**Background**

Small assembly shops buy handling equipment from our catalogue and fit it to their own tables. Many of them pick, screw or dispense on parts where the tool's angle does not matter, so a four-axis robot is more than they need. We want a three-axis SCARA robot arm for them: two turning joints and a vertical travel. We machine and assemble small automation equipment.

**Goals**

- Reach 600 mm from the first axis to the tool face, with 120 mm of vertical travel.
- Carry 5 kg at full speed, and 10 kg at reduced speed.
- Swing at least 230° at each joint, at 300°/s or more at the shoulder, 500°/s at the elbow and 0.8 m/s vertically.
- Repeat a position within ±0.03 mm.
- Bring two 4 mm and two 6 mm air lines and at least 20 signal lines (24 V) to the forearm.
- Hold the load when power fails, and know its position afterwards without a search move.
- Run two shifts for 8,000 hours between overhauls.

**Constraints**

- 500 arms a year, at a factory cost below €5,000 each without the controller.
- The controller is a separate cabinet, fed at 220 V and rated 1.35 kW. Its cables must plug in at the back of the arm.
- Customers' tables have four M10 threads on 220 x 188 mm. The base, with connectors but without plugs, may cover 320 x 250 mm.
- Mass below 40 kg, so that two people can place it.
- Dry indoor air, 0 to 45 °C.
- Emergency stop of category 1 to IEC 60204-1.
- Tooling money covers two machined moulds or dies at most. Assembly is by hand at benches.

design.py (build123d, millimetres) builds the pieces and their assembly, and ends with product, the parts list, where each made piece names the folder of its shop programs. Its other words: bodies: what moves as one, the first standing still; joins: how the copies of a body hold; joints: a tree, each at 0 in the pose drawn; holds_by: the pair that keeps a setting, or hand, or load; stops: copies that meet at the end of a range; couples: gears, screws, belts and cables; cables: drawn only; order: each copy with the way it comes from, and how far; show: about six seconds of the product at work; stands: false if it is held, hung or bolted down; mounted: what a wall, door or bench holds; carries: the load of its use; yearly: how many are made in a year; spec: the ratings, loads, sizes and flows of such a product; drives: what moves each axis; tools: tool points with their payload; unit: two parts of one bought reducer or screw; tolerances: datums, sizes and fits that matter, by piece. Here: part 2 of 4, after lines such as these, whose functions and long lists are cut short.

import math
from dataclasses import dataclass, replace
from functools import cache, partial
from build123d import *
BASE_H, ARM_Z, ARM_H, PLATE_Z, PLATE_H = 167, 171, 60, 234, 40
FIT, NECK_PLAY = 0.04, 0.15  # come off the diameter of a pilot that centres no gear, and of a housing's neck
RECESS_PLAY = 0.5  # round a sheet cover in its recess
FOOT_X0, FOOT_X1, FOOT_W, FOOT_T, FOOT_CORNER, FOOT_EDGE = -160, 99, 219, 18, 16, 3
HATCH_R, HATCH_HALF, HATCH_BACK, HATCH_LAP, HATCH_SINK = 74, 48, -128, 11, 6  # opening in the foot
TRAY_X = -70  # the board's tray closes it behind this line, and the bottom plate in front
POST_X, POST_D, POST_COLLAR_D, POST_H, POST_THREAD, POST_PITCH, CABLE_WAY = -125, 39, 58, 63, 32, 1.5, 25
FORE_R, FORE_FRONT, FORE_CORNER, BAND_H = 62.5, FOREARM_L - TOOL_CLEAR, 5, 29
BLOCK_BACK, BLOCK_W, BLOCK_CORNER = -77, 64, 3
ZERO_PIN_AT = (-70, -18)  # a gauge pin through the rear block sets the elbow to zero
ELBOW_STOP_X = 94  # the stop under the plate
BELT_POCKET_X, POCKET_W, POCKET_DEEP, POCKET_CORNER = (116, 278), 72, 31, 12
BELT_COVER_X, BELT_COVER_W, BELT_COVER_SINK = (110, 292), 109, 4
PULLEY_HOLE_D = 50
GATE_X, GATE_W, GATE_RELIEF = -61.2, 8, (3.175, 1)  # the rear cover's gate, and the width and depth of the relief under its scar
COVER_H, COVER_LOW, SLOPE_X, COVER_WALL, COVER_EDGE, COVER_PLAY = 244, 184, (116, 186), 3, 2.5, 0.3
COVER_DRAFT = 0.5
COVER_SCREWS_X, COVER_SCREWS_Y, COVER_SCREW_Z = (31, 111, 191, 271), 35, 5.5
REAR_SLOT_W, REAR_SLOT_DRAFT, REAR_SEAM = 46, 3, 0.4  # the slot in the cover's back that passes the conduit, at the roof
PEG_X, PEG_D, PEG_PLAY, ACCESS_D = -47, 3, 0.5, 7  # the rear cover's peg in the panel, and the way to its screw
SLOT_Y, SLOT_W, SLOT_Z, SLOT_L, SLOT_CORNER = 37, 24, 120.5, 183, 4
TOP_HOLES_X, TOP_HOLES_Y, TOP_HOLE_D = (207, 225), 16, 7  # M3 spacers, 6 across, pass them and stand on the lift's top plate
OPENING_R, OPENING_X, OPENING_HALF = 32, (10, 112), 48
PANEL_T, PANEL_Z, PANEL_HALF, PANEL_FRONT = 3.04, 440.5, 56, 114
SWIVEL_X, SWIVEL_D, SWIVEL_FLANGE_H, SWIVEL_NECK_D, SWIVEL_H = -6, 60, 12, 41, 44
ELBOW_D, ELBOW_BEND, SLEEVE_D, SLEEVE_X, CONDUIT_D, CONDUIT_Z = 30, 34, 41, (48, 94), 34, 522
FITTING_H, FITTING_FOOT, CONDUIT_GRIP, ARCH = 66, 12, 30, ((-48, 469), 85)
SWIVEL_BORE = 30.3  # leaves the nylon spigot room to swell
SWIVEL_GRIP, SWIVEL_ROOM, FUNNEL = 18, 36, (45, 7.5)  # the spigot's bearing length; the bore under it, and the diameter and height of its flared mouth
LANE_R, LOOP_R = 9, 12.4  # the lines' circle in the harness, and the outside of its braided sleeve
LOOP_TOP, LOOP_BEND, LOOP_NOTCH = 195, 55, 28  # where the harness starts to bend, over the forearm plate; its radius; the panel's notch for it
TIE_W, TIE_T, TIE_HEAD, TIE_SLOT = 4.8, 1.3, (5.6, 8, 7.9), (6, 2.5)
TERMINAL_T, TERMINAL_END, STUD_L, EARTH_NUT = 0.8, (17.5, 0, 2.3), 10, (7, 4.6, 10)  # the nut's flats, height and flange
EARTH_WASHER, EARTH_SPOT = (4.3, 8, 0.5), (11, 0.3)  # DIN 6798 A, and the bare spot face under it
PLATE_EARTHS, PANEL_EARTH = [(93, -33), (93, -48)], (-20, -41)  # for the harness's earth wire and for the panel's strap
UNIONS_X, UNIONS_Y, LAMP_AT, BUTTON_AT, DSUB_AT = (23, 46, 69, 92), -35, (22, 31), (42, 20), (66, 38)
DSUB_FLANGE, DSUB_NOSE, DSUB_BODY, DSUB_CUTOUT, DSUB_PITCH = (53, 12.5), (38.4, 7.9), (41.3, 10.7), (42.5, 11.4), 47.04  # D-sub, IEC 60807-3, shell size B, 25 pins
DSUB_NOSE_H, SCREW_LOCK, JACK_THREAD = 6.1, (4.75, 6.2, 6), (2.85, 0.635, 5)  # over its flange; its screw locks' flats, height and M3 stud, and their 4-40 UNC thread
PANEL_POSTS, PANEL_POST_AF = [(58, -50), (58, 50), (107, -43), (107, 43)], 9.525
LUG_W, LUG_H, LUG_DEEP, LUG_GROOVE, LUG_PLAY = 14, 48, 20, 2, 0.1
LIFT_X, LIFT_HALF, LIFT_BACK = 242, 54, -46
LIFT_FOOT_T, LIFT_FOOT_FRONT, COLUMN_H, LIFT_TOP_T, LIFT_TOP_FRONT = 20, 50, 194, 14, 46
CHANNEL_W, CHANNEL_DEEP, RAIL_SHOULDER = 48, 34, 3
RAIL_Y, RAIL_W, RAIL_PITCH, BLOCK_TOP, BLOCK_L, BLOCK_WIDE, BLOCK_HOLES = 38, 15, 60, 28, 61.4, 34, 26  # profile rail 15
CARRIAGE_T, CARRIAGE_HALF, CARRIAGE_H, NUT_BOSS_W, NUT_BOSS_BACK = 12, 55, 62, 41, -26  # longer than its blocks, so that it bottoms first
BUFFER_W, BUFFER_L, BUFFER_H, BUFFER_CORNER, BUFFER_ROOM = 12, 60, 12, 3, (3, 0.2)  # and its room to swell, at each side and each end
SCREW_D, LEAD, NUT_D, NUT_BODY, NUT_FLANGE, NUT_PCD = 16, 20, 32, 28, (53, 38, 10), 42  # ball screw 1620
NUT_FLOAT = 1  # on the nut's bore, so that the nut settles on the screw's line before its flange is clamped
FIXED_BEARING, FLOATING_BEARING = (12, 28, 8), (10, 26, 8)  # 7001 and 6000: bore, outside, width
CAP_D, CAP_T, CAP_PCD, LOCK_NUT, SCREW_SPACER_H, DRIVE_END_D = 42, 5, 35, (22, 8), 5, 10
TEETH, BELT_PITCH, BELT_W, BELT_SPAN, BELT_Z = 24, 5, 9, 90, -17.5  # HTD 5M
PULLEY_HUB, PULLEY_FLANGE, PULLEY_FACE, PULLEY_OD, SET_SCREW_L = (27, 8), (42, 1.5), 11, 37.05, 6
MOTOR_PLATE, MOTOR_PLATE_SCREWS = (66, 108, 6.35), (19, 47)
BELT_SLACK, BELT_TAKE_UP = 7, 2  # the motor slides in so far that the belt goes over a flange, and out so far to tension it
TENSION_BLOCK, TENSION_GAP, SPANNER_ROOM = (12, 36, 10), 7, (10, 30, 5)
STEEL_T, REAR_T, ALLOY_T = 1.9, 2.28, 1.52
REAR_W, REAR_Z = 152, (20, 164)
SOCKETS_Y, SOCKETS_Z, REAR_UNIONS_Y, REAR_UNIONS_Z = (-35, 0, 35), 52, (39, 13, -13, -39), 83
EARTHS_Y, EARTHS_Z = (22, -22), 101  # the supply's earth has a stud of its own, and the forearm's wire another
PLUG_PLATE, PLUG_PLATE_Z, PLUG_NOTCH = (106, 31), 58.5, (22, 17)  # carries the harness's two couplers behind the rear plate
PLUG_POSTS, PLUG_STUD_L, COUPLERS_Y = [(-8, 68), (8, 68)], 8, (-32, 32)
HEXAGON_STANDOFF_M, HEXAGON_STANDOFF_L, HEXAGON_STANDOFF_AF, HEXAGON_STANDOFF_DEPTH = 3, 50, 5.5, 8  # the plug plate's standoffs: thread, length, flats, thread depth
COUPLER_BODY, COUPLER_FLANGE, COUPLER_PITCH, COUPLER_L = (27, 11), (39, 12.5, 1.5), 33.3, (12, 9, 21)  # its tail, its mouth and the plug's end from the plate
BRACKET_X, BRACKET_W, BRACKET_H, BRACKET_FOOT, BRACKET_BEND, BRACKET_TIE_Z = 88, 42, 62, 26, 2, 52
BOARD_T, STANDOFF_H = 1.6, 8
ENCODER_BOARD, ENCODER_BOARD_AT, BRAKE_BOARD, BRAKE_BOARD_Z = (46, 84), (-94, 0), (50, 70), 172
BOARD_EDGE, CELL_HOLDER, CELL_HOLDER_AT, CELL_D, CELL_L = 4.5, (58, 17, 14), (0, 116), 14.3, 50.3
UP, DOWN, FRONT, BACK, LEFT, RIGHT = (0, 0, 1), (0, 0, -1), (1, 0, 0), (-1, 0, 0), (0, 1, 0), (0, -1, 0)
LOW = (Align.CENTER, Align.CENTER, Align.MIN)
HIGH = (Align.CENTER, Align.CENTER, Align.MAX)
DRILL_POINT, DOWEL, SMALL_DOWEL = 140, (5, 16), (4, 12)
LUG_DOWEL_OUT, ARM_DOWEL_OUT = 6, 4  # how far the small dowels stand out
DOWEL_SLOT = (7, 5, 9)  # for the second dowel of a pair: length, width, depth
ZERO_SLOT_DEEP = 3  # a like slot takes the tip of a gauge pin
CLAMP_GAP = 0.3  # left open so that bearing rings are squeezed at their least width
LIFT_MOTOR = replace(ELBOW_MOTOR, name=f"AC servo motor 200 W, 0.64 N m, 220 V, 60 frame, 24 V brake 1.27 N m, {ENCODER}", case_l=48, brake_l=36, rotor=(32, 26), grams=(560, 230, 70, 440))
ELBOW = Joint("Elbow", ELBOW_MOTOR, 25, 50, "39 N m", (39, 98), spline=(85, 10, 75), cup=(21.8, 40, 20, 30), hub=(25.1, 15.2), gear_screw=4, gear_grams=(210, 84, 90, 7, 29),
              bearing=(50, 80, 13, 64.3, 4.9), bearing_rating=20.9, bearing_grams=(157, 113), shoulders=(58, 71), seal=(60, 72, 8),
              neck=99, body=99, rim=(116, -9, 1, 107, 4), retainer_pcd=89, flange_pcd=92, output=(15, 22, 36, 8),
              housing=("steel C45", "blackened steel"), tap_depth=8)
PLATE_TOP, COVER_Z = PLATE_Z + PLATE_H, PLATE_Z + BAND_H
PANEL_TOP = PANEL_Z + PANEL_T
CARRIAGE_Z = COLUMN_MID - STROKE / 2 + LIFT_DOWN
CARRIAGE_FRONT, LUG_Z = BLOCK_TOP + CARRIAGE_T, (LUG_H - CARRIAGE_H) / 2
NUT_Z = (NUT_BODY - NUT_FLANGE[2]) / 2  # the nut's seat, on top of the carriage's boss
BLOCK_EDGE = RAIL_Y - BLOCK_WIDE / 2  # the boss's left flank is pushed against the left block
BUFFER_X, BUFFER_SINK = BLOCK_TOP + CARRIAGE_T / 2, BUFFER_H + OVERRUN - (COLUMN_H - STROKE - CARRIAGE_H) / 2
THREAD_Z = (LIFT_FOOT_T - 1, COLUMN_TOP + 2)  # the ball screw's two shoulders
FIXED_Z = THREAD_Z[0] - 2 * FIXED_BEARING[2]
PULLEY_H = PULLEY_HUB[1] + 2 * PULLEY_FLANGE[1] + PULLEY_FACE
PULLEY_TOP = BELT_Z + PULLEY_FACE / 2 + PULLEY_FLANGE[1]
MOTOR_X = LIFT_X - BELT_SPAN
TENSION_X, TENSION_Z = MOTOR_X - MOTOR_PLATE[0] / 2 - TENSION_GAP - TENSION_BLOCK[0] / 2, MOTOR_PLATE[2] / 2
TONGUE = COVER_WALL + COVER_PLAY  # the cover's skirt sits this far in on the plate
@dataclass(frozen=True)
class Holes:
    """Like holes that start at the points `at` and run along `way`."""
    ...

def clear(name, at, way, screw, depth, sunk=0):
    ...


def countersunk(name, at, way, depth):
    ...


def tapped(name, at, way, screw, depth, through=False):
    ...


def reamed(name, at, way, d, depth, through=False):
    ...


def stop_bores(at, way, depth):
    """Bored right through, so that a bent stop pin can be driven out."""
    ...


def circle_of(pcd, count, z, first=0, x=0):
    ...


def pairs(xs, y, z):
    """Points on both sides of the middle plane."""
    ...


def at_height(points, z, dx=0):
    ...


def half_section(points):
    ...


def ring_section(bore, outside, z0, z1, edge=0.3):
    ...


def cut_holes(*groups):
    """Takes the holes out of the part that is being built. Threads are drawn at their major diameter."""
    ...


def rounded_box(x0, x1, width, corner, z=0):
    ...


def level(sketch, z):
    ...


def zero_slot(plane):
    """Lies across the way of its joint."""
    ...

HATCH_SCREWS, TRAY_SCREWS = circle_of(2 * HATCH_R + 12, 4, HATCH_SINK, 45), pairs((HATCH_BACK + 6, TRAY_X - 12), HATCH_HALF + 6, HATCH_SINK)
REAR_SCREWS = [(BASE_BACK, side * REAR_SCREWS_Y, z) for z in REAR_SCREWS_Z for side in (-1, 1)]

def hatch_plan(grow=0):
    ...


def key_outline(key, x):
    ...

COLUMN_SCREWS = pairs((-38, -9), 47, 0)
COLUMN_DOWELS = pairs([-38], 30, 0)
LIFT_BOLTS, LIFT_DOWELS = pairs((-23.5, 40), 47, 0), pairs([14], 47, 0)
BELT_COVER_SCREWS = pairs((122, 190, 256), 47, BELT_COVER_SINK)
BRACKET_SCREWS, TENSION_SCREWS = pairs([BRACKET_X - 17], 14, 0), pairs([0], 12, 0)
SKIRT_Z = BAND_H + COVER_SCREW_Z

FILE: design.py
PLATE_HOLES = dict(
    lift=clear("lift bolts", at_height(LIFT_BOLTS, BELT_COVER_SINK, LIFT_X), UP, 6, PLATE_H - BELT_COVER_SINK, 18),
    belt_cover=tapped("belt cover", BELT_COVER_SCREWS, UP, 4, 8),
    housing=tapped("elbow housing", circle_of(ELBOW.rim[3], 8, PLATE_H, 22.5), DOWN, 4, 12),
    dowels=reamed("lift dowels", at_height(LIFT_DOWELS, PLATE_H, LIFT_X), DOWN, 5, 8),
    motor=tapped("motor plate", pairs((MOTOR_X - MOTOR_PLATE_SCREWS[0], MOTOR_X + MOTOR_PLATE_SCREWS[0]), MOTOR_PLATE_SCREWS[1], PLATE_H), DOWN, 5, 12),
    posts=tapped("panel posts", at_height(PANEL_POSTS, PLATE_H), DOWN, 5, 12),
    tension=tapped("tension block", at_height(TENSION_SCREWS, PLATE_H, TENSION_X), DOWN, 4, 8),
    bracket=tapped("harness bracket", at_height(BRACKET_SCREWS, PLATE_H), DOWN, 4, 10),
    stop=stop_bores([(ELBOW_STOP_X, 0, 0)], UP, PLATE_H),
    earth=replace(tapped("earth screws", at_height(PLATE_EARTHS, PLATE_H), DOWN, 4, 9), sink=EARTH_SPOT),
    zero=reamed("gauge pin", [(*ZERO_PIN_AT, PLATE_H)], DOWN, DOWEL[0], PLATE_H, True),
    access=Holes("way to the rear cover's screw", [(BLOCK_BACK, 0, SKIRT_Z)], FRONT, ACCESS_D, -BLOCK_BACK - FORE_R),
    rear=tapped("rear cover", [(TONGUE - FORE_R, 0, SKIRT_Z)], FRONT, 3, 6),
    right=tapped("cover, right", [(x, TONGUE - FORE_R, SKIRT_Z) for x in COVER_SCREWS_X], LEFT, 3, 6),
    left=tapped("cover, left", [(x, FORE_R - TONGUE, SKIRT_Z) for x in COVER_SCREWS_X], RIGHT, 3, 6),
    front=tapped("cover, front", pairs([FORE_FRONT - TONGUE], COVER_SCREWS_Y, SKIRT_Z), BACK, 3, 6))


def forearm_plan(inset=0, block=False):
    with BuildSketch() as plan:
        Circle(FORE_R - inset)
        Rectangle(FORE_FRONT - inset, 2 * (FORE_R - inset), align=(Align.MIN, Align.CENTER))
        fillet(plan.vertices().group_by(Axis.X)[-1], FORE_CORNER - inset)
        if block:
            Rectangle(-BLOCK_BACK, BLOCK_W, align=(Align.MAX, Align.CENTER))
            fillet(plan.vertices().group_by(Axis.X)[0], BLOCK_CORNER)
            fillet([v for v in plan.vertices() if abs(abs(v.Y) - BLOCK_W / 2) < 1e-3 and -FORE_R < v.X < 0], 7)
    return plan.sketch


def block_top_plan():
    """The rear block stands as high as the tongue; the cover's skirt drops into the groove between them."""
    with BuildSketch() as plan:
        add(forearm_plan(block=True))
        Circle(FORE_R + 0.8, mode=Mode.SUBTRACT)
        Rectangle(-2 * BLOCK_BACK + 2, BLOCK_W + 0.5, mode=Mode.INTERSECT)
        Rectangle(FORE_FRONT, 2 * FORE_R, align=(Align.MIN, Align.CENTER), mode=Mode.SUBTRACT)
    return plan.sketch


def belt_cover_plan(grow=0):
    return rounded_box(BELT_COVER_X[0] - grow, BELT_COVER_X[1] + grow, BELT_COVER_W + 2 * grow, 8 + grow)


def spanner_room():
    """A recess under the tension screw's head."""
    end = TENSION_X - TENSION_BLOCK[0] / 2
    return rounded_box(end - SPANNER_ROOM[0], end, SPANNER_ROOM[1], 4.5, PLATE_H - SPANNER_ROOM[2])


def make_forearm_plate():
    with BuildPart() as plate:
        extrude(forearm_plan(block=True), BAND_H)
        extrude(forearm_plan(TONGUE), PLATE_H)
        extrude(block_top_plan(), PLATE_H)
        extrude(belt_cover_plan(RECESS_PLAY), BELT_COVER_SINK, mode=Mode.SUBTRACT)
        extrude(rounded_box(*BELT_POCKET_X, POCKET_W, POCKET_CORNER), POCKET_DEEP, mode=Mode.SUBTRACT)
        extrude(spanner_room(), PLATE_H, mode=Mode.SUBTRACT)
        with BuildSketch(Plane.XY.offset(BAND_H)):
            with Locations((GATE_X, 0)):
                SlotCenterToCenter(GATE_W, GATE_RELIEF[0], rotation=90)
        extrude(amount=-GATE_RELIEF[1], mode=Mode.SUBTRACT)
        with Locations((0, 0, PLATE_H)):
            CounterSinkHole(ELBOW.body / 2, ELBOW.body / 2 + 0.6, counter_sink_angle=90)
        with Locations((MOTOR_X, 0, 0), (LIFT_X, 0, 0)):
            Hole(PULLEY_HOLE_D / 2)
        cut_holes(*PLATE_HOLES.values())
    return plate.part


BELT_COVER_HOLES = clear("screws", at_height(BELT_COVER_SCREWS, 0), UP, 4, ALLOY_T)


def make_belt_cover():
    with BuildPart() as cover:
        extrude(belt_cover_plan(), ALLOY_T)
        cut_holes(BELT_COVER_HOLES)
    return cover.part


# ======== Cover; x counts from the elbow axis, z from its lower edge
SKIRT = FORE_R - COVER_SCREW_Z * math.tan(math.radians(COVER_DRAFT))  # the wall's outside, at the screws
COVER_HOLES = dict(
    right=countersunk("screws, right", [(x, -SKIRT, COVER_SCREW_Z) for x in COVER_SCREWS_X], LEFT, COVER_WALL),
    left=countersunk("screws, left", [(x, SKIRT, COVER_SCREW_Z) for x in COVER_SCREWS_X], RIGHT, COVER_WALL),
    front=countersunk("screws, front", pairs([FORE_FRONT - FORE_R + SKIRT], COVER_SCREWS_Y, COVER_SCREW_Z), BACK, COVER_WALL))
ACCESSORY_HOLES = Holes("over the accessory threads", pairs(TOP_HOLES_X, TOP_HOLES_Y, COVER_H), DOWN, TOP_HOLE_D, COVER_WALL)
REAR_COVER_HOLE = countersunk("screw", [(-SKIRT, 0, COVER_SCREW_Z)], FRONT, COVER_WALL)


@cache
def cover_body(wall=0):
    """The stepped outside; with a wall, the room within."""
    rise = math.atan2(COVER_H - COVER_LOW, SLOPE_X[1] - SLOPE_X[0])
    x0, x1 = (x + wall * math.tan(rise / 2) for x in SLOPE_X)
    with BuildPart() as body:
        with BuildSketch():
            Circle(FORE_R - wall)
            Rectangle(FORE_FRONT - wall, 2 * (FORE_R - wall), align=(Align.MIN, Align.CENTER))
        extrude(amount=COVER_H + 10, taper=COVER_DRAFT)
        with BuildSketch(Plane.XZ) as side:
            Polygon((-2 * FORE_R, 0), (2 * FORE_FRONT, 0), (2 * FORE_FRONT, COVER_H - wall), (x1, COVER_H - wall), (x0, COVER_LOW - wall), (-2 * FORE_R, COVER_LOW - wall), align=None)
            fillet([v for v in side.vertices() if abs(v.X - x0) < 1e-3], 8 + wall)
            fillet([v for v in side.vertices() if abs(v.X - x1) < 1e-3], 8 - wall)
        extrude(amount=2 * FORE_R, both=True, mode=Mode.INTERSECT)
        fillet([e for e in body.edges() if e.length > COVER_LOW and e.bounding_box().min.X > FORE_FRONT - 10], FORE_CORNER - wall)
        fillet([e for e in body.edges() if e.bounding_box().min.Z > COVER_LOW - wall - 1], wall / 2 if wall else COVER_EDGE)
    return body.part


def cover_slots():
    with BuildSketch(Plane.YZ.offset(FORE_FRONT - 10)) as slots:
        with Locations((-SLOT_Y, SLOT_Z), (SLOT_Y, SLOT_Z)):
            RectangleRounded(SLOT_W, SLOT_L, SLOT_CORNER)
    return slots.sketch


def cover_opening():
    """Round the swivel and the panel's fittings."""
    with BuildSketch(Plane.XY.offset(COVER_LOW - 10)) as opening:
        with Locations((SWIVEL_X, 0)):
            Circle(OPENING_R)
        with Locations((sum(OPENING_X) / 2, 0)):
            Rectangle(OPENING_X[1] - OPENING_X[0], 2 * OPENING_HALF)
        fillet(opening.vertices().group_by(Axis.X)[-1], 4)
        fillet([v for v in opening.vertices() if abs(v.X - OPENING_X[0]) < 1e-3], 8)
    return opening.sketch


def rear_slot(seam=0):
    """Seen from behind; it widens downward."""
    top = REAR_SLOT_W / 2 - seam
    foot = top + (COVER_LOW + 1) * math.tan(math.radians(REAR_SLOT_DRAFT))
    with BuildSketch(Plane.YZ.offset(-FORE_R - 1)) as slot:
        Polygon((-foot, 0), (foot, 0), (top, COVER_LOW + 1), (-top, COVER_LOW + 1), align=None)
    return slot.sketch


def make_cover():
    """Its back is slotted, so that it lifts off past the conduit with every line left connected."""
    with BuildPart() as cover:
        add(cover_body())
        add(cover_body(COVER_WALL), mode=Mode.SUBTRACT)
        extrude(cover_slots(), 20, mode=Mode.SUBTRACT)
        extrude(cover_opening(), 20, UP, mode=Mode.SUBTRACT)
        extrude(rear_slot(), FORE_R + SWIVEL_X, mode=Mode.SUBTRACT)
        cut_holes(*COVER_HOLES.values(), ACCESSORY_HOLES)
    return cover.part


@cache
def rear_cover_shell():
    with BuildPart() as shell:
        add(cover_body())
        add(cover_body(COVER_WALL), mode=Mode.SUBTRACT)
        extrude(rear_slot(REAR_SEAM), FORE_R + SWIVEL_X - 0.7 * OPENING_R, mode=Mode.INTERSECT)
        extrude(cover_opening(), 20, UP, mode=Mode.SUBTRACT)
        with Locations((PEG_X, 0, COVER_LOW - COVER_WALL)):
            Cone(PEG_D / 2 - 0.1, PEG_D / 2, PANEL_T, align=HIGH)
    return shell.part


def make_rear_cover():  # closes the cover's slot flush, and stays on when the cover comes off
    with BuildPart() as cover:
        add(rear_cover_shell())
        cut_holes(REAR_COVER_HOLE)
    return cover.part


# ======== Lift
RAIL_SCREWS = [(0, side * RAIL_Y, COLUMN_H / 2 + k * RAIL_PITCH) for side in (-1, 1) for k in (-1.5, -0.5, 0.5, 1.5)]
BLOCK_SCREWS = [(CARRIAGE_FRONT, side * RAIL_Y + a * BLOCK_HOLES / 2, b * BLOCK_HOLES / 2) for side in (-1, 1) for a in (-1, 1) for b in (-1, 1)]
NUT_SCREWS = [(NUT_PCD / 2 * math.cos(math.radians(a)), NUT_PCD / 2 * math.sin(math.radians(a)), 0) for a in (30, 150, 210, 330)]
LUG_SCREW_Z, TOOL_SCREW_Z = 8.5, 19
FOOT_HOLES = dict(
    column=clear("column screws", COLUMN_SCREWS, UP, 5, LIFT_FOOT_T, 6),
    bolts=tapped("lift bolts", LIFT_BOLTS, UP, 6, 14),
    column_dowels=reamed("column dowel", at_height(COLUMN_DOWELS[:1], LIFT_FOOT_T), DOWN, 5, DOWEL_SLOT[2]),
    dowels=reamed("plate dowel", at_height(LIFT_DOWELS[:1], LIFT_FOOT_T), DOWN, 5, LIFT_FOOT_T, True),
    cap=tapped("bearing cap", circle_of(CAP_PCD, 4, LIFT_FOOT_T, 45), DOWN, 3, 9))
TOP_HOLES = dict(
    column=clear("column screws", at_height(COLUMN_SCREWS, LIFT_TOP_T), DOWN, 5, LIFT_TOP_T, 5.5),
    accessory=tapped("accessory threads", pairs([x - LIFT_X for x in TOP_HOLES_X], TOP_HOLES_Y, LIFT_TOP_T), DOWN, 3, 8))


def board_holes(size):
    return clear("screws", pairs((BOARD_EDGE - size[0] / 2, size[0] / 2 - BOARD_EDGE), size[1] / 2 - BOARD_EDGE, BOARD_T), DOWN, 3, BOARD_T)


COLUMN_HOLES = dict(
    rails=tapped("rails", RAIL_SCREWS, BACK, 4, 12),
    board=tapped("brake board", [(LIFT_BACK, y, BRAKE_BOARD_Z - LIFT_FOOT_T + x) for x, y, _ in board_holes(BRAKE_BOARD).at], FRONT, 3, 8),
    foot=tapped("foot", COLUMN_SCREWS, UP, 5, 14),
    foot_dowels=reamed("foot dowels", COLUMN_DOWELS, UP, 5, 8),
    top=tapped("top plate", at_height(COLUMN_SCREWS, COLUMN_H), DOWN, 5, 14),
    zero=reamed("gauge pin", [(LIFT_BACK, 0, CARRIAGE_Z - LIFT_FOOT_T)], FRONT, DOWEL[0], -LIFT_BACK - CHANNEL_DEEP, True))
CARRIAGE_HOLES = dict(
    blocks=clear("rail blocks", BLOCK_SCREWS, BACK, 4, CARRIAGE_T),
    lugs=tapped("lugs", [(CARRIAGE_FRONT - LUG_GROOVE, side * SLOT_Y, LUG_Z + k * LUG_SCREW_Z) for side in (-1, 1) for k in (-1, 1)], BACK, 5, CARRIAGE_T - LUG_GROOVE, True),
    dowels=reamed("lug dowels", pairs([CARRIAGE_FRONT - LUG_GROOVE], SLOT_Y, LUG_Z), BACK, SMALL_DOWEL[0], SMALL_DOWEL[1] - LUG_DOWEL_OUT),
    nut=tapped("ball nut", at_height(NUT_SCREWS, NUT_Z), DOWN, 4, 8))
CARRIAGE_ZERO = Plane((NUT_BOSS_BACK, 0, 0), LEFT, BACK)
LUG_HOLES = dict(
    screws=clear("screws", [(0, k * LUG_SCREW_Z, LUG_DEEP) for k in (-1, 1)], DOWN, 5, LUG_DEEP, 9),
    tool=tapped("tool screws", [(0, k * TOOL_SCREW_Z, LUG_DEEP) for k in (-1, 1)], DOWN, 5, 10),
    dowel=reamed("the tool's and the carriage's dowel", [(0, 0, LUG_DEEP)], DOWN, SMALL_DOWEL[0], LUG_DEEP, True))


def lift_plate_plan(front):
    return rounded_box(LIFT_BACK, front, 2 * LIFT_HALF, 3)


def dowel_slot(pair, z):
    """The first dowel of a pair has a round hole, the second a slot that points at it."""
    with BuildSketch(Plane.XY.offset(z)) as plan:
        with Locations(pair[1][:2]):
            SlotOverall(*DOWEL_SLOT[:2], rotation=90)
    return plan.sketch


def buffer_pocket(z):
    half = BUFFER_W / 2 + BUFFER_ROOM[0]
    return rounded_box(BUFFER_X - half, BUFFER_X + half, BUFFER_L + 2 * BUFFER_ROOM[1], 4.5, z)


def make_buffer():  # takes the fall of the greatest payload before the carriage bottoms
    with BuildPart() as buffer:
        extrude(rounded_box(-BUFFER_W / 2, BUFFER_W / 2, BUFFER_L, BUFFER_CORNER), BUFFER_H)
    return buffer.part


def make_lift_foot():  # holds the screw's fixed bearings
    seat, top = FIXED_BEARING[1] / 2, LIFT_FOOT_T
    with BuildPart() as foot:
        extrude(lift_plate_plan(LIFT_FOOT_FRONT), top)
        revolve(half_section([(0, -1), (seat - 2, -1), (seat - 2, FIXED_Z), (seat, FIXED_Z), (seat, top - 0.4), (seat + 0.4, top), (0, top)]), Axis.Z, mode=Mode.SUBTRACT)
        extrude(buffer_pocket(top), -BUFFER_SINK, mode=Mode.SUBTRACT)
        extrude(dowel_slot(LIFT_DOWELS, 0), DOWEL_SLOT[2], mode=Mode.SUBTRACT)
        extrude(dowel_slot(COLUMN_DOWELS, top), -DOWEL_SLOT[2], mode=Mode.SUBTRACT)
        cut_holes(*FOOT_HOLES.values())
    return foot.part


def make_lift_top():  # holds the screw's floating bearing, and is centred by it before its screws are tightened
    seat = FLOATING_BEARING[1] / 2
    with BuildPart() as top:
        extrude(lift_plate_plan(LIFT_TOP_FRONT), LIFT_TOP_T)
        revolve(half_section([(0, 0), (seat + 0.6, 0), (seat, 0.6), (seat, LIFT_TOP_T), (0, LIFT_TOP_T)]), Axis.Z, mode=Mode.SUBTRACT)
        extrude(buffer_pocket(0), BUFFER_SINK, mode=Mode.SUBTRACT)
        cut_holes(*TOP_HOLES.values())
    return top.part


def make_lift_column():  # a channel round the screw; the left rail is pushed against its shoulder
    with BuildPart() as column:
        Box(-LIFT_BACK, 2 * LIFT_HALF, COLUMN_H, align=(Align.MAX, Align.CENTER, Align.MIN))
        with Locations((0, LIFT_HALF, 0)):
            Box(RAIL_SHOULDER, LIFT_HALF - RAIL_Y - RAIL_W / 2, COLUMN_H, align=(Align.MIN, Align.MAX, Align.MIN))
        Box(2 * CHANNEL_DEEP, CHANNEL_W, COLUMN_H, align=LOW, mode=Mode.SUBTRACT)
        cut_holes(*COLUMN_HOLES.values())
    return column.part


def make_carriage():  # z counts from its middle
    bore = (NUT_D + NUT_FLOAT) / 2
    with BuildPart() as carriage:
        with Locations((BLOCK_TOP, 0, 0)):
            Box(CARRIAGE_T, 2 * CARRIAGE_HALF, CARRIAGE_H, align=(Align.MIN, Align.CENTER, Align.CENTER))
        with Locations((BLOCK_TOP, BLOCK_EDGE, NUT_Z)):
            Box(BLOCK_TOP - NUT_BOSS_BACK, NUT_BOSS_W, NUT_BODY, align=(Align.MAX, Align.MAX, Align.MAX))
        revolve(half_section([(0, NUT_Z), (bore + 0.5, NUT_Z), (bore, NUT_Z - 0.5), (bore, -CARRIAGE_H), (0, -CARRIAGE_H)]), Axis.Z, mode=Mode.SUBTRACT)
        extrude(zero_slot(CARRIAGE_ZERO), -ZERO_SLOT_DEEP, mode=Mode.SUBTRACT)
        with Locations(*pairs([CARRIAGE_FRONT], SLOT_Y, 0)):
            Box(2 * LUG_GROOVE, LUG_W, 2 * CARRIAGE_H, mode=Mode.SUBTRACT)
        cut_holes(*CARRIAGE_HOLES.values())
    return carriage.part


def lug_plan():
    with BuildSketch() as plan:
        RectangleRounded(LUG_W - LUG_PLAY, LUG_H, 3)
    return plan.sketch


def make_tool_lug():  # the tool face is its top
    with BuildPart() as lug:
        extrude(lug_plan(), LUG_DEEP)
        cut_holes(*LUG_HOLES.values())
    return lug.part


CAP_SECTION = [(FIXED_BEARING[1] / 2 - 2.5, -1, 0.2), ((FIXED_BEARING[1] - FIT) / 2, -1, 0.3), ((FIXED_BEARING[1] - FIT) / 2, CLAMP_GAP), (CAP_D / 2, CLAMP_GAP, 0.3), (CAP_D / 2, CAP_T, 0.3),
               (SCREW_D / 2 + 0.5, CAP_T, 0.3), (SCREW_D / 2 + 0.5, 0.5, 0.3), (FIXED_BEARING[1] / 2 - 2.5, 0.5)]
CAP_HOLES = clear("screws", circle_of(CAP_PCD, 4, CAP_T, 45), DOWN, 3, CAP_T)
SCREW_SPACER_SECTION = ring_section(FIXED_BEARING[0] + 0.1, 17, 0, SCREW_SPACER_H)


def make_bearing_cap():
    with BuildPart() as cap:
        revolve(half_section(CAP_SECTION), Axis.Z)
        cut_holes(CAP_HOLES)
    return cap.part


def make_screw_spacer():
    with BuildPart() as spacer:
        revolve(half_section(SCREW_SPACER_SECTION), Axis.Z)
    return spacer.part


MOTOR_SLOTS = clear("screws", pairs((-MOTOR_PLATE_SCREWS[0], MOTOR_PLATE_SCREWS[0]), MOTOR_PLATE_SCREWS[1], MOTOR_PLATE[2]), DOWN, 5, MOTOR_PLATE[2])
MOTOR_PLATE_HOLES = dict(
    motor=tapped("motor", circle_of(LIFT_MOTOR.pcd, 4, MOTOR_PLATE[2], 45), DOWN, 5, MOTOR_PLATE[2], True),
    tension=tapped("tension screw", [(-MOTOR_PLATE[0] / 2, 0, TENSION_Z)], FRONT, 3, (MOTOR_PLATE[0] - LIFT_MOTOR.pilot) / 2, True))
TENSION_HOLES = dict(
    screws=clear("screws", at_height(TENSION_SCREWS, TENSION_BLOCK[2]), DOWN, 4, TENSION_BLOCK[2]),
    tension=clear("tension screw", [(-TENSION_BLOCK[0] / 2, 0, TENSION_Z)], FRONT, 3, TENSION_BLOCK[0]))


def motor_plate_flat():
    with BuildSketch() as flat:
        RectangleRounded(*MOTOR_PLATE[:2], 3)
        Circle(LIFT_MOTOR.pilot / 2 + 0.2, mode=Mode.SUBTRACT)
        with Locations(*at_height(MOTOR_SLOTS.at, 0, (BELT_TAKE_UP - BELT_SLACK) / 2)):
            SlotCenterToCenter(BELT_SLACK + BELT_TAKE_UP, MOTOR_SLOTS.d, mode=Mode.SUBTRACT)
    return flat.sketch


def make_motor_plate():  # slides in its slots to tension the belt
    with BuildPart() as plate:
        extrude(motor_plate_flat(), MOTOR_PLATE[2])
        cut_holes(*MOTOR_PLATE_HOLES.values())
    return plate.part


def make_tension_block():
    with BuildPart() as block:
        Box(*TENSION_BLOCK, align=LOW)
        cut_holes(*TENSION_HOLES.values())
    return block.part


RAIL_HOLES = Holes("screws", [(RAIL_W, 0, z - COLUMN_H / 2) for _, y, z in RAIL_SCREWS if y > 0], BACK, 4.5, RAIL_W, sink=(7.5, 5.3))
BLOCK_THREADS = Holes("screws", [(BLOCK_TOP, y - RAIL_Y, z) for _, y, z in BLOCK_SCREWS if y > 0], BACK, 4, 5, "tapped", False)


def rail_outline(play=0):
    w, waist, h = RAIL_W / 2 + play, RAIL_W / 2 - 2 + play, RAIL_W
    half = [(-play, w), (0.45 * h, w), (0.58 * h, waist), (0.68 * h, waist), (0.8 * h, w), (0.95 * h + play, w), (h + play, w - 0.05 * h)]
    with BuildSketch() as outline:
        with BuildLine():
            Polyline(*half, *[(x, -y) for x, y in reversed(half)], close=True)
        make_face()
    return outline.sketch


def make_rail():  # bought
    with BuildPart() as rail:
        extrude(rail_outline(), COLUMN_H / 2 - 0.5, both=True)
        cut_holes(RAIL_HOLES)
    return rail.part


def make_rail_block():  # bought
    gap = 4.3
    with BuildPart() as block:
        with Locations((gap, 0, 0)):
            Box(BLOCK_TOP - gap, BLOCK_WIDE, 39.4, align=(Align.MIN, Align.CENTER, Align.CENTER))
            chamfer(block.edges().filter_by(Axis.Z).group_by(Axis.X)[-1], 0.6)
            Box(BLOCK_TOP - gap - 1.2, BLOCK_WIDE - 1, BLOCK_L, align=(Align.MIN, Align.CENTER, Align.CENTER))  # end caps with wipers
        extrude(rail_outline(0.15), BLOCK_L, both=True, mode=Mode.SUBTRACT)
        cut_holes(BLOCK_THREADS)
    return block.part


SCREW_KEY = (3, 10, 1.8, 1.4)
LOCK_NUT_Z = FIXED_Z - SCREW_SPACER_H - LOCK_NUT[1]
NUT_HOLES = clear("screws", at_height(NUT_SCREWS, -NUT_FLANGE[2]), UP, 4, NUT_FLANGE[2])
GROOVE_Z = THREAD_Z[1] + FLOATING_BEARING[2]


def make_ball_screw():  # bought with its ends machined; the ball thread is drawn at its major diameter
    low, high = THREAD_Z
    drive, fixed, free, end = DRIVE_END_D / 2, FIXED_BEARING[0] / 2, FLOATING_BEARING[0] / 2, PULLEY_TOP - PULLEY_H
    with BuildPart() as screw:
        revolve(half_section([(0, end), (drive, end, 0.5), (drive, PULLEY_TOP), (fixed, PULLEY_TOP, 0.4), (fixed, low), (SCREW_D / 2, low, 0.3), (SCREW_D / 2, high, 0.8), (free, high),
                              (free, GROOVE_Z), (free - 0.2, GROOVE_Z), (free - 0.2, GROOVE_Z + 1.1), (free, GROOVE_Z + 1.1), (free, GROOVE_Z + 3, 0.5), (0, GROOVE_Z + 3)]), Axis.Z)
        extrude(level(key_outline(SCREW_KEY, drive - SCREW_KEY[2]), BELT_Z), SCREW_KEY[0], mode=Mode.SUBTRACT)
    return screw.part


def make_ball_nut():  # bought; its flange seats on z = 0
    with BuildPart() as nut:
        Cylinder(NUT_FLANGE[0] / 2, NUT_FLANGE[2], align=HIGH)
        Box(*NUT_FLANGE, align=HIGH, mode=Mode.INTERSECT)
        revolve(half_section([(0, 0), ((NUT_D - FIT) / 2, 0), ((NUT_D - FIT) / 2, NUT_BODY, 0.8), (0, NUT_BODY)]), Axis.Z)
        Hole(SCREW_D / 2)
        with Locations((0, 0, -NUT_FLANGE[2]), (0, 0, NUT_BODY)):  # seats of the wipers
            Cylinder(SCREW_D / 2 + 4, 2, mode=Mode.SUBTRACT)
        cut_holes(NUT_HOLES)
    return nut.part


def make_ball_ring(size, outer):  # bought; the balls are drawn as one ridge on the inner ring
    bore, outside, width = size
    pitch, ball, mid = (bore + outside) / 4, (outside - bore) / 8, width / 2
    land = pitch + (0.7 if outer else -0.7) * ball
    race = [(land, mid + ball), (pitch + 0.7 * ball - (0 if outer else 0.1), mid + ball - (0 if outer else 0.1)), (pitch + 1.3 * ball - (0 if outer else 0.1), mid)][outer:]
    seat = outside / 2 if outer else bore / 2
    with BuildPart() as ring:
        revolve(half_section([(land, 0), (seat, 0, 0.3), (seat, width, 0.3), (land, width), *race, *[(r, width - z) for r, z in race[-2::-1]]]), Axis.Z)
    return ring.part


def make_lock_nut():  # bought, M12 x 1; its locking set screw isn't drawn
    with BuildPart() as nut:
        with BuildSketch():
            Circle(LOCK_NUT[0] / 2)
            Rectangle(19, LOCK_NUT[0], mode=Mode.INTERSECT)
            Circle(FIXED_BEARING[0] / 2, mode=Mode.SUBTRACT)
        extrude(amount=LOCK_NUT[1])
    return nut.part


def make_circlip(groove, outside, t):  # bought
    with BuildPart() as clip:
        with BuildSketch():
            with Locations((-0.1 * t, 0)):
                Circle(outside / 2)
            Circle(groove / 2, mode=Mode.SUBTRACT)
            Rectangle(outside, groove / 7, align=(Align.MIN, Align.CENTER), mode=Mode.SUBTRACT)
        extrude(amount=t)
    return clip.part


def set_screw_hole(bore):
    return tapped("set screw", [(0, PULLEY_HUB[0] / 2, PULLEY_H - PULLEY_HUB[1] / 2 - PULLEY_FACE / 2 - PULLEY_FLANGE[1])], RIGHT, 4, (PULLEY_HUB[0] - bore) / 2, True)


def make_pulley(bore, key):  # bought; z counts from the belt's middle, and the hub is on top
    with BuildSketch() as groove:
        Polygon((0.3, 1.65), (-2.16, 1.53), (-2.16, -1.53), (0.3, -1.65), align=None)
        fillet(groove.vertices().sort_by(Axis.X)[:2], 1.48)
    with BuildPart() as pulley:
        with BuildSketch():
            Circle(PULLEY_OD / 2)
            with PolarLocations(PULLEY_OD / 2, TEETH, 180 / TEETH):
                add(groove.sketch, mode=Mode.SUBTRACT)
        extrude(amount=PULLEY_FACE / 2, both=True)
        with Locations(*[(0, 0, side * (PULLEY_FACE + PULLEY_FLANGE[1]) / 2) for side in (-1, 1)]):
            Cylinder(PULLEY_FLANGE[0] / 2, PULLEY_FLANGE[1])
        with Locations((0, 0, PULLEY_FACE / 2 + PULLEY_FLANGE[1])):
            Cylinder(PULLEY_HUB[0] / 2, PULLEY_HUB[1], align=LOW)
        Hole(bore / 2)
        Box(bore / 2 + key[3], key[0], 2 * PULLEY_H, align=(Align.MIN, Align.CENTER, Align.CENTER), mode=Mode.SUBTRACT)
        cut_holes(set_screw_hole(bore))
    return pulley.part


def make_belt():  # bought; from the motor at the origin to the screw
    r, land = TEETH * BELT_PITCH / (2 * math.pi), 0.572
    half = [(0.58, 1.942), (1.069, 1.608), (1.436, 0.969), (1.8, 0)]
    side = BELT_SPAN + math.pi * r

    def point(s, inside):
        turn, run = max(s % side - BELT_SPAN, 0) / r, min(s % side, BELT_SPAN)
        x, y = run + (r - inside) * math.sin(turn), (r - inside) * math.cos(turn)
        return (x, y) if s < side else (BELT_SPAN - x, -y)

    tooth = [(-u, deep) for u, deep in reversed(half)] + half
    with BuildPart() as belt:
        with BuildSketch():
            with Locations((BELT_SPAN / 2, 0)):
                SlotCenterToCenter(BELT_SPAN, 2 * (r + 1.168))
            Polygon(*[point((k + 0.5) * BELT_PITCH + u, land + deep) for k in range(round(2 * side / BELT_PITCH)) for u, deep in tooth][::-1], align=None, mode=Mode.SUBTRACT)
        extrude(amount=BELT_W / 2, both=True)
    return belt.part


# ======== Panel, conduit and fittings
@dataclass(frozen=True)
class Fitting:
    """A bought fitting for one round hole, with its head on z = 0 and a lock nut behind the sheet."""
    thread: float
    pitch: float
    flats: float
    barrel: float
    high: float
    tail: float
    bore: float = 0
    nut_h: float = 3
    pins: tuple = ()  # on the outer and the inner circle


UNION_4, UNION_6 = Fitting(12, 1, 14, 11, 15, 14, 4), Fitting(14, 1, 17, 13, 22, 16, 6)
LAMP, BUTTON = Fitting(12, 1, 14, 14, 13, 16), Fitting(12, 1, 14, 13, 10, 18)
POWER_SOCKET, USER_SOCKET = (Fitting(28, 1.5, 32, 28, 19, 12, pins=pins) for pins in ((11, 5), (16, 10)))  # no plug fits another's socket
ENCODER_SOCKET = Fitting(16, 1.5, 19, 20, 4, 15, pins=(7, 1))  # M12, A-coded, IEC 61076-2-101
UNIONS = (UNION_4, UNION_4, UNION_6, UNION_6)

PANEL_FITTINGS = [*zip(UNIONS, [(x, UNIONS_Y) for x in UNIONS_X]), (LAMP, LAMP_AT), (BUTTON, BUTTON_AT)]
SWIVEL_SCREWS = circle_of(SWIVEL_D - 9, 4, 0, 45)
DSUB_SCREWS = [(k * DSUB_PITCH / 2, 0, 1) for k in (-1, 1)]
PANEL_HOLES = dict(
    posts=countersunk("posts", at_height(PANEL_POSTS, PANEL_T), DOWN, PANEL_T),
    peg=Holes("rear cover's peg", [(PEG_X, 0, PANEL_T)], DOWN, PEG_D + PEG_PLAY, PANEL_T),
    earth=Holes("earth stud", [(*PANEL_EARTH, PANEL_T)], DOWN, 4, PANEL_T),
    swivel=tapped("swivel socket", at_height(SWIVEL_SCREWS, PANEL_T, SWIVEL_X), DOWN, 3, PANEL_T, True),
    dsub=tapped("user socket", [(DSUB_AT[0] + x, DSUB_AT[1], PANEL_T) for x, _, _ in DSUB_SCREWS], DOWN, 3, PANEL_T, True))


def panel_flat():
    with BuildSketch() as flat:
        Circle(PANEL_HALF)
        Rectangle(PANEL_FRONT, 2 * PANEL_HALF, align=(Align.MIN, Align.CENTER))
        fillet(flat.vertices().group_by(Axis.X)[-1], 3)
        with Locations((SWIVEL_X, 0)):
            Circle(FUNNEL[0] / 2, mode=Mode.SUBTRACT)
            Circle(LOOP_NOTCH / 2, align=(Align.MIN, Align.CENTER), mode=Mode.SUBTRACT)
        for fitting, at in PANEL_FITTINGS:
            with Locations(at):
                Circle(fitting.thread / 2 + 0.15, mode=Mode.SUBTRACT)
        with Locations(DSUB_AT):
            RectangleRounded(*DSUB_CUTOUT, 2, mode=Mode.SUBTRACT)
    return flat.sketch


def make_panel():
    with BuildPart() as panel:
        extrude(panel_flat(), PANEL_T)
        cut_holes(*PANEL_HOLES.values())
    return panel.part


POST_L, STUD_D, POST_STUD, STUD_RELIEF = PANEL_Z - PLATE_TOP, 5, 10, (0.6, 1.5)
PANEL_POST_HOLE = tapped("panel screw", [(0, 0, POST_L)], DOWN, 3, 9)
PANEL_POST_STUD = [(0, -POST_STUD), (STUD_D / 2, -POST_STUD, 0.6), (STUD_D / 2, -sum(STUD_RELIEF)), (STUD_D / 2 - STUD_RELIEF[0], -STUD_RELIEF[1]), (STUD_D / 2 - STUD_RELIEF[0], 0), (0, 0)]


def make_panel_post():
    with BuildPart() as post:
        with BuildSketch():
            RegularPolygon(PANEL_POST_AF / 2, 6, major_radius=False)
        extrude(amount=POST_L)
        revolve(half_section(PANEL_POST_STUD), Axis.Z)
        cut_holes(PANEL_POST_HOLE)
    return post.part


def make_fitting(f):
    with BuildPart() as fitting:
        with BuildSketch():
            RegularPolygon(f.flats / 2, 6, major_radius=False)
        extrude(amount=4)
        revolve(half_section([(0, -f.tail), (f.thread / 2, -f.tail, 0.6), (f.thread / 2, 0), (f.barrel / 2, 1), (f.barrel / 2, f.high, 0.5), (0, f.high)]), Axis.Z)
        if f.bore:  # release ring and tube bore
            with BuildSketch(Plane.XY.offset(f.high - 3)):
                Circle(f.barrel)
                Circle(f.bore / 2 + 1.2, mode=Mode.SUBTRACT)
            extrude(amount=1.5, mode=Mode.SUBTRACT)
            Hole(f.bore / 2 + 0.05)
        if f.pins:  # keyed shell with its pins
            with Locations((0, 0, f.high)):
                Hole(f.barrel / 2 - 2, 12)
            with Locations((0, 0, f.high - 12)):
                for radius, count in zip((9, 4.8), f.pins):
                    with PolarLocations(radius, count, 180 / count):
                        Cylinder(0.75, 8, align=LOW)
                with Locations((f.barrel / 2 - 2, 0)):
                    Box(2, 2, 11, align=LOW)
    return fitting.part


def make_encoder_socket():  # bought
    f, insert, room = ENCODER_SOCKET, 4.2, 9
    with BuildPart() as socket:
        revolve(half_section([(0, -f.tail), (f.thread / 2, -f.tail, 0.6), (f.thread / 2, 0), (f.barrel / 2, 0), (f.barrel / 2, f.high, 0.4), (6, f.high), (6, f.high - room),
                              (insert, f.high - room), (insert, f.high - 0.5), (0, f.high - 0.5)]), Axis.Z)
        contacts = [(0, 0, 0), *circle_of(5.5, f.pins[0], 0)]
        with Locations(*at_height(contacts, f.high)):
            Hole(0.42, room)
        with Locations(*at_height(contacts, -f.tail)):  # solder ends
            Cylinder(0.6, 4, align=HIGH)
    return socket.part


def make_fitting_nut(f):
    with BuildPart() as nut:
        with BuildSketch():
            RegularPolygon(f.flats / 2, 6, major_radius=False)
            Circle(f.thread / 2, mode=Mode.SUBTRACT)
        extrude(amount=-f.nut_h)
    return nut.part


def make_dome(d, high):
    """The lamp's lens, and the button's cap."""
    with BuildPart() as dome:
        Cylinder(d / 2, high, align=LOW)
        fillet(dome.edges().group_by(Axis.Z)[-1], 0.7 * high)
    return dome.part


DSUB_HOLES = clear("screws", DSUB_SCREWS, DOWN, 3, 1)


def make_user_socket():  # bought
    with BuildPart() as socket:
        with BuildSketch():
            RectangleRounded(*DSUB_FLANGE, 2)
        extrude(amount=1)
        with BuildSketch():
            RectangleRounded(*DSUB_BODY, 2)
        extrude(amount=-10)
        with BuildSketch():
            Trapezoid(*DSUB_NOSE, 80)
            fillet(vertices(), 2.5)
        extrude(amount=1 + DSUB_NOSE_H)
        with Locations(*[((k - (12 - row) / 2) * 2.77, (row - 0.5) * 2.84, 1 + DSUB_NOSE_H) for row in (0, 1) for k in range(13 - row)]):
            Hole(0.6, 4)
        cut_holes(DSUB_HOLES)
    return socket.part


def make_screw_lock():  # bought; holds the socket on the panel, and takes the plug's jack screw
    flats, high, stud = SCREW_LOCK
    with BuildPart() as lock:
        with BuildSketch():
            RegularPolygon(flats / 2, 6, major_radius=False, rotation=30)
        extrude(amount=high)
        Cylinder(1.5, stud, align=HIGH)
        with Locations((0, 0, high)):
            Hole(JACK_THREAD[0] / 2, JACK_THREAD[2])
    return lock.part


ELBOW_COLLAR, SWIVEL_RING = (34, 3), (28.6, 34, 1)  # the ring's groove, outside and thickness
SWIVEL_LOW = SWIVEL_H - ELBOW_COLLAR[1] - SWIVEL_GRIP
SWIVEL_SECTION = [(SWIVEL_BORE / 2, SWIVEL_LOW, 0.3), (SWIVEL_ROOM / 2, SWIVEL_LOW), (SWIVEL_ROOM / 2, FUNNEL[1]), (FUNNEL[0] / 2, 0),
                  (SWIVEL_D / 2, 0, 0.3), (SWIVEL_D / 2, SWIVEL_FLANGE_H, 0.5), (SWIVEL_NECK_D / 2, SWIVEL_FLANGE_H),
                  (SWIVEL_NECK_D / 2, SWIVEL_H, 1.2), (ELBOW_COLLAR[0] / 2 + 0.2, SWIVEL_H, 0.3), (ELBOW_COLLAR[0] / 2 + 0.2, SWIVEL_H - ELBOW_COLLAR[1]), (SWIVEL_BORE / 2, SWIVEL_H - ELBOW_COLLAR[1], 0.5)]
SWIVEL_HOLES = clear("screws", at_height(SWIVEL_SCREWS, SWIVEL_FLANGE_H), DOWN, 3, SWIVEL_FLANGE_H, 3.5)
SWIVEL_CLIP_Z = SWIVEL_LOW - SWIVEL_RING[2] - 0.2


def make_swivel_socket():
    """The conduit's elbow turns in it, so that the conduit isn't wound up by the elbow joint. The spigot ends high in it, and the funnel below guides the harness into its bend."""
    with BuildPart() as socket:
        revolve(half_section(SWIVEL_SECTION), Axis.Z)
        cut_holes(SWIVEL_HOLES)
    return socket.part


def make_conduit_elbow():  # bought; z counts from the panel's top
    r, way, z = ELBOW_D / 2 - 0.1, CABLE_WAY / 2, CONDUIT_Z - PANEL_TOP
    top, seat, end = SWIVEL_H, SWIVEL_H - ELBOW_COLLAR[1], SWIVEL_CLIP_Z - 2.5
    root, low, high = SWIVEL_RING[0] / 2, SWIVEL_CLIP_Z - 0.1, SWIVEL_CLIP_Z + SWIVEL_RING[2]
    with BuildPart() as elbow:
        revolve(half_section([(way, end + 6), (way + 0.9, end, 0.4), (r, end, 0.5), (r, low), (root, low), (root, high), (r, high),
                              (r, seat), (ELBOW_COLLAR[0] / 2, seat), (ELBOW_COLLAR[0] / 2, top), (r, top), (r, z - ELBOW_BEND), (way, z - ELBOW_BEND)]), Axis.Z)
        with BuildSketch(Plane.XY.offset(z - ELBOW_BEND)):
            Circle(r)
            Circle(way, mode=Mode.SUBTRACT)
        revolve(axis=Axis((-ELBOW_BEND, 0, z - ELBOW_BEND), RIGHT), revolution_arc=90)
        near, far = SLEEVE_X
        sleeve = half_section([(way, ELBOW_BEND), (r, ELBOW_BEND), (r, near), (SLEEVE_D / 2 + 1, near, 1), (SLEEVE_D / 2 + 1, near + 6), (SLEEVE_D / 2, near + 7), (SLEEVE_D / 2 - 0.5, far, 0.6),
                               (CONDUIT_D / 2 + 0.2, far), (CONDUIT_D / 2 + 0.2, far - CONDUIT_GRIP), (way, far - CONDUIT_GRIP)])
        revolve(sleeve.moved(Location((0, 0, z), (0, -90, 0))), Axis((0, 0, z), BACK))
        with Locations(*[(-near - 19, 0, z + side * (SLEEVE_D / 2 - 0.5)) for side in (-1, 1)]):  # the clips that hold the conduit
            Box(34, 14, 4)
    return elbow.part


def fitting_spigot(play=0):
    """The ridged spigot that the fitting's sleeve turns on, from the foot up."""
    r, ridge, z = ELBOW_D / 2 + play, ELBOW_D / 2 + 1.5 + play, 2 * FITTING_FOOT
    return [(r, FITTING_FOOT), (r, z - play), (ridge, z - play), (ridge, z + 4 + play), (CABLE_WAY / 2, z + 4 + play)]


def make_conduit_fitting():  # bought, M32 x 1.5
    r = SLEEVE_D / 2
    with BuildPart() as fitting:
        revolve(half_section([(CABLE_WAY / 2, -11), (POST_THREAD / 2, -11, 1), (POST_THREAD / 2, 0), (r + 1.5, 0), (r + 0.3, FITTING_FOOT), *fitting_spigot()]), Axis.Z)
    return fitting.part


def make_fitting_sleeve():  # bought with the fitting; it turns, so that the shoulder doesn't wind up the conduit
    r, seat = SLEEVE_D / 2, FITTING_H - CONDUIT_GRIP
    with BuildPart() as sleeve:
        revolve(half_section([(r + 0.3, FITTING_FOOT), (r, FITTING_H, 1.2), (CONDUIT_D / 2 + 0.2, FITTING_H), (CONDUIT_D / 2 + 0.2, seat), (CABLE_WAY / 2, seat), *fitting_spigot(0.1)[::-1]]), Axis.Z)
        with Locations(*[(side * (r - 0.5), 0, FITTING_H - 20) for side in (-1, 1)]):  # the clips that hold the conduit
            Box(3.5, 14, 10)
    return sleeve.part


# ======== Sheet pieces, boards and cells
REAR_FITTINGS = [*zip((USER_SOCKET, ENCODER_SOCKET, POWER_SOCKET), [(y, SOCKETS_Z) for y in SOCKETS_Y]), *zip(UNIONS, [(y, REAR_UNIONS_Z) for y in REAR_UNIONS_Y])]
CELL_HOLDER_SCREWS = [(k * (CELL_HOLDER[0] / 2 + 5), 0, 0) for k in (-1, 1)]
REAR_HOLES = dict(
    screws=clear("screws", [(y, z, REAR_T) for _, y, z in REAR_SCREWS], DOWN, 4, REAR_T),
    earth=Holes("earth studs", [(y, EARTHS_Z, REAR_T) for y in EARTHS_Y], DOWN, 4, REAR_T),
    holder=Holes("cell holder studs", [(CELL_HOLDER_AT[0] + x, CELL_HOLDER_AT[1], REAR_T) for x, _, _ in CELL_HOLDER_SCREWS], DOWN, 3, REAR_T),
    posts=Holes("plug plate studs", at_height(PLUG_POSTS, REAR_T), DOWN, 3, REAR_T))
BOTTOM_HOLES = clear("screws", at_height(HATCH_SCREWS, 0), UP, 4, STEEL_T)
TRAY_HOLES = dict(
    screws=clear("screws", at_height(TRAY_SCREWS, 0), UP, 4, STEEL_T),
    standoffs=Holes("clinch standoffs", at_height(board_holes(ENCODER_BOARD).at, 0, ENCODER_BOARD_AT[0]), UP, 4.2, STEEL_T))


def rear_plate_flat():
    """Seen from behind: x runs to the robot's right, y upward."""
    with BuildSketch() as flat:
        with Locations((0, sum(REAR_Z) / 2)):
            RectangleRounded(REAR_W, REAR_Z[1] - REAR_Z[0], 3)
        for fitting, at in REAR_FITTINGS:
            with Locations(at):
                Circle(fitting.thread / 2 + 0.15, mode=Mode.SUBTRACT)
    return flat.sketch


def make_rear_plate():
    with BuildPart() as plate:
        extrude(rear_plate_flat(), REAR_T)
        cut_holes(*REAR_HOLES.values())
    return plate.part


def hatch_share(side):
    """What covers the hatch in front of the seam (1), or behind it (-1)."""
    with BuildSketch() as flat:
        add(hatch_plan(HATCH_LAP))
        with Locations((TRAY_X + side * (RECESS_PLAY + FOOT_W) / 2, 0)):
            Rectangle(FOOT_W, FOOT_W, mode=Mode.INTERSECT)
        fillet([v for v in flat.vertices() if abs(v.X - TRAY_X) < RECESS_PLAY], 2)
    return flat.sketch


def make_bottom_plate():  # carries nothing, so that it comes right off for the shoulder's motor and gear
    with BuildPart() as plate:
        extrude(hatch_share(1), STEEL_T)
        cut_holes(BOTTOM_HOLES)
    return plate.part


def make_board_tray():  # stays in the base with the encoder board, whose plugs are reached through the rear window
    with BuildPart() as tray:
        extrude(hatch_share(-1), STEEL_T)
        cut_holes(*TRAY_HOLES.values())
    return tray.part


COUPLER_SCREWS = [(k * COUPLER_PITCH / 2, 0, COUPLER_FLANGE[2]) for k in (-1, 1)]
COUPLER_HOLES = clear("screws", COUPLER_SCREWS, DOWN, 3, COUPLER_FLANGE[2])
PLUG_PLATE_HOLES = dict(
    posts=clear("posts", at_height(PLUG_POSTS, REAR_T), DOWN, 3, REAR_T),
    couplers=tapped("couplers", [(y + x, SOCKETS_Z, REAR_T) for y in COUPLERS_Y for x, _, _ in COUPLER_SCREWS], DOWN, 3, REAR_T, True))


def plug_plate_flat():
    """Seen from the front: x runs to the robot's left, y upward. The encoder socket's cable passes the notch."""
    with BuildSketch() as flat:
        with Locations((0, PLUG_PLATE_Z)):
            Rectangle(*PLUG_PLATE)
        with Locations((0, PLUG_PLATE_Z - PLUG_PLATE[1] / 2)):
            Rectangle(*PLUG_NOTCH, align=(Align.CENTER, Align.MIN), mode=Mode.SUBTRACT)
        fillet(flat.vertices(), 3)
        with Locations(*[(y, SOCKETS_Z) for y in COUPLERS_Y]):
            RectangleRounded(COUPLER_BODY[0] + 0.6, COUPLER_BODY[1] + 0.6, 2, mode=Mode.SUBTRACT)
    return flat.sketch


def make_plug_plate():
    with BuildPart() as plate:
        extrude(plug_plate_flat(), REAR_T)
        cut_holes(*PLUG_PLATE_HOLES.values())
    return plate.part


def coupler_nose(play=0):
    """Keyed by its slanted ends."""
    with BuildSketch(Plane.XY.offset(COUPLER_FLANGE[2])) as nose:
        Trapezoid(COUPLER_BODY[0] - 3 + 2 * play, COUPLER_BODY[1] - 3 + 2 * play, 80)
        fillet(vertices(), 1.5 + play)
    return nose.sketch


def make_coupler_socket():  # bought; its flange seats on z = 0, and its contacts aren't drawn
    tail, mouth, _ = COUPLER_L
    with BuildPart() as socket:
        with BuildSketch():
            RectangleRounded(*COUPLER_FLANGE[:2], 2)
        extrude(amount=COUPLER_FLANGE[2])
        with BuildSketch(Plane.XY.offset(-tail)):
            RectangleRounded(*COUPLER_BODY, 2)
        extrude(amount=tail + mouth)
        extrude(coupler_nose(0.1), mouth, mode=Mode.SUBTRACT)
        cut_holes(COUPLER_HOLES)
    return socket.part


def make_coupler_plug():  # bought with its socket
    _, mouth, end = COUPLER_L
    with BuildPart() as plug:
        extrude(coupler_nose(), mouth)
        with BuildSketch(Plane.XY.offset(mouth)):
            RectangleRounded(*COUPLER_BODY, 2)
        extrude(amount=end - mouth)
        with Locations((0, COUPLER_BODY[1] / 2, mouth)):  # latch
            Box(6, 2, 10, align=(Align.CENTER, Align.MIN, Align.CENTER))
    return plug.part


def make_hexagon_standoff_standoff():  # bought
    up = (Align.CENTER, Align.CENTER, Align.MIN)
    with BuildPart() as standoff:
        Cylinder(0.59 * HEXAGON_STANDOFF_AF, HEXAGON_STANDOFF_L, align=up)
        chamfer(standoff.edges().filter_by(GeomType.CIRCLE), 0.08 * HEXAGON_STANDOFF_AF)  # turned ends, which cut the hexagon's corners
        with BuildSketch():
            RegularPolygon(HEXAGON_STANDOFF_AF / 2, 6, major_radius=False, rotation=30)
        extrude(amount=HEXAGON_STANDOFF_L, mode=Mode.INTERSECT)
        with Locations((0, 0, 0), (0, 0, HEXAGON_STANDOFF_L - HEXAGON_STANDOFF_DEPTH)):
            Cylinder(HEXAGON_STANDOFF_M / 2, HEXAGON_STANDOFF_DEPTH, align=up, mode=Mode.SUBTRACT)  # threads, at their major diameter
    return standoff.part


BRACKET_HOLES = dict(screws=clear("screws", at_height(BRACKET_SCREWS, STEEL_T, -BRACKET_X), DOWN, 4, STEEL_T))
TIE_SLOTS_Y = [side * (LOOP_R + TIE_SLOT[1] / 2) for side in (-1, 1)]


def make_harness_bracket():  # the harness is tied to it in its sleeve, where it stops twisting
    with BuildPart() as bracket:
        with BuildSketch(Plane.XZ) as side:
            Polygon((0, 0), (0, BRACKET_H), (-STEEL_T, BRACKET_H), (-STEEL_T, STEEL_T), (-BRACKET_FOOT, STEEL_T), (-BRACKET_FOOT, 0), align=None)
            fillet(side.vertices().sort_by_distance((0, 0))[0], BRACKET_BEND + STEEL_T)
            fillet(side.vertices().sort_by_distance((-STEEL_T, STEEL_T))[0], BRACKET_BEND)
        extrude(amount=BRACKET_W / 2, both=True)
        fillet(bracket.edges().filter_by(Axis.X).group_by(Axis.Z)[-1] + bracket.edges().filter_by(Axis.Z).group_by(Axis.X)[0], 3)
        with BuildSketch(Plane.YZ):
            with Locations(*[(y, BRACKET_TIE_Z) for y in TIE_SLOTS_Y]):
                RectangleRounded(*TIE_SLOT[::-1], 0.5)
        extrude(amount=-STEEL_T, mode=Mode.SUBTRACT)
        cut_holes(*BRACKET_HOLES.values())
    return bracket.part


def make_cable_tie(r, web=0):  # bought; closed round a bundle of radius r, and round the sheet that ends `web` from its middle
    with BuildSketch() as bundle:
        Circle(r)
        if web:
            Rectangle(web, 2 * r, align=(Align.MIN, Align.CENTER))
    with BuildPart() as tie:
        with BuildSketch():
            offset(bundle.sketch, TIE_T)
            add(bundle.sketch, mode=Mode.SUBTRACT)
        extrude(amount=TIE_W / 2, both=True)
        with Locations((-r, 0, 0)):
            Box(*TIE_HEAD, align=(Align.MAX, Align.CENTER, Align.CENTER))
    return tie.part


def make_ring_terminal():  # bought
    with BuildPart() as terminal:
        with BuildSketch():
            Circle(4)
            Rectangle(12, 3.6, align=(Align.MIN, Align.CENTER))
            Circle(2.15, mode=Mode.SUBTRACT)
        extrude(amount=TERMINAL_T)
        with Locations(Location(TERMINAL_END, (0, 90, 0))):
            Cylinder(2.2, 9, align=HIGH)
    return terminal.part


def make_board(size):
    with BuildPart() as board:
        with BuildSketch():
            RectangleRounded(*size, 2)
        extrude(amount=BOARD_T)
        cut_holes(replace(board_holes(size), d=3.2))
    return board.part


def make_standoff(clinched):  # bought, M3
    with BuildPart() as standoff:
        if clinched:
            Cylinder(2.1, STANDOFF_H, align=LOW)
            Hole(1.5)
        else:
            with BuildSketch():
                RegularPolygon(2.75, 6, major_radius=False)
            extrude(amount=STANDOFF_H)
            Cylinder(1.5, 6, align=HIGH)
            with Locations((0, 0, STANDOFF_H)):
                Hole(1.5, 6)
    return standoff.part


CELL_PLACE = Location((-CELL_L / 2, 0, 1.5 + CELL_D / 2), (0, 90, 0))
CELL_HOLDER_HOLES = clear("screws", at_height(CELL_HOLDER_SCREWS, 2), DOWN, 3, 2)


def make_cell_holder():  # bought
    length, width, high = CELL_HOLDER
    with BuildPart() as holder:
        Box(length, width, high, align=LOW)
        Box(length + 20, 10, 2, align=LOW)
        with Locations(CELL_PLACE):
            Cylinder(CELL_D / 2, CELL_L, align=LOW, mode=Mode.SUBTRACT)
        with Locations((0, 0, CELL_PLACE.position.Z)):
            Box(CELL_L, CELL_D - 0.6, high, align=LOW, mode=Mode.SUBTRACT)
        cut_holes(CELL_HOLDER_HOLES)
    return holder.part


def make_cell():  # bought, AA size
    with BuildPart() as cell:
        revolve(half_section([(0, 0), (CELL_D / 2, 0, 0.4), (CELL_D / 2, CELL_L - 1.2, 0.4), (2.5, CELL_L - 1.2), (2.5, CELL_L), (0, CELL_L)]), Axis.Z)
    return cell.part


# ======== Fasteners (bought)
STANDARD = {"cap": "ISO4762", "button": "ISO7380", "flat": "ISO10642", "set": "ISO4026", "hexagon": "ISO4017"}
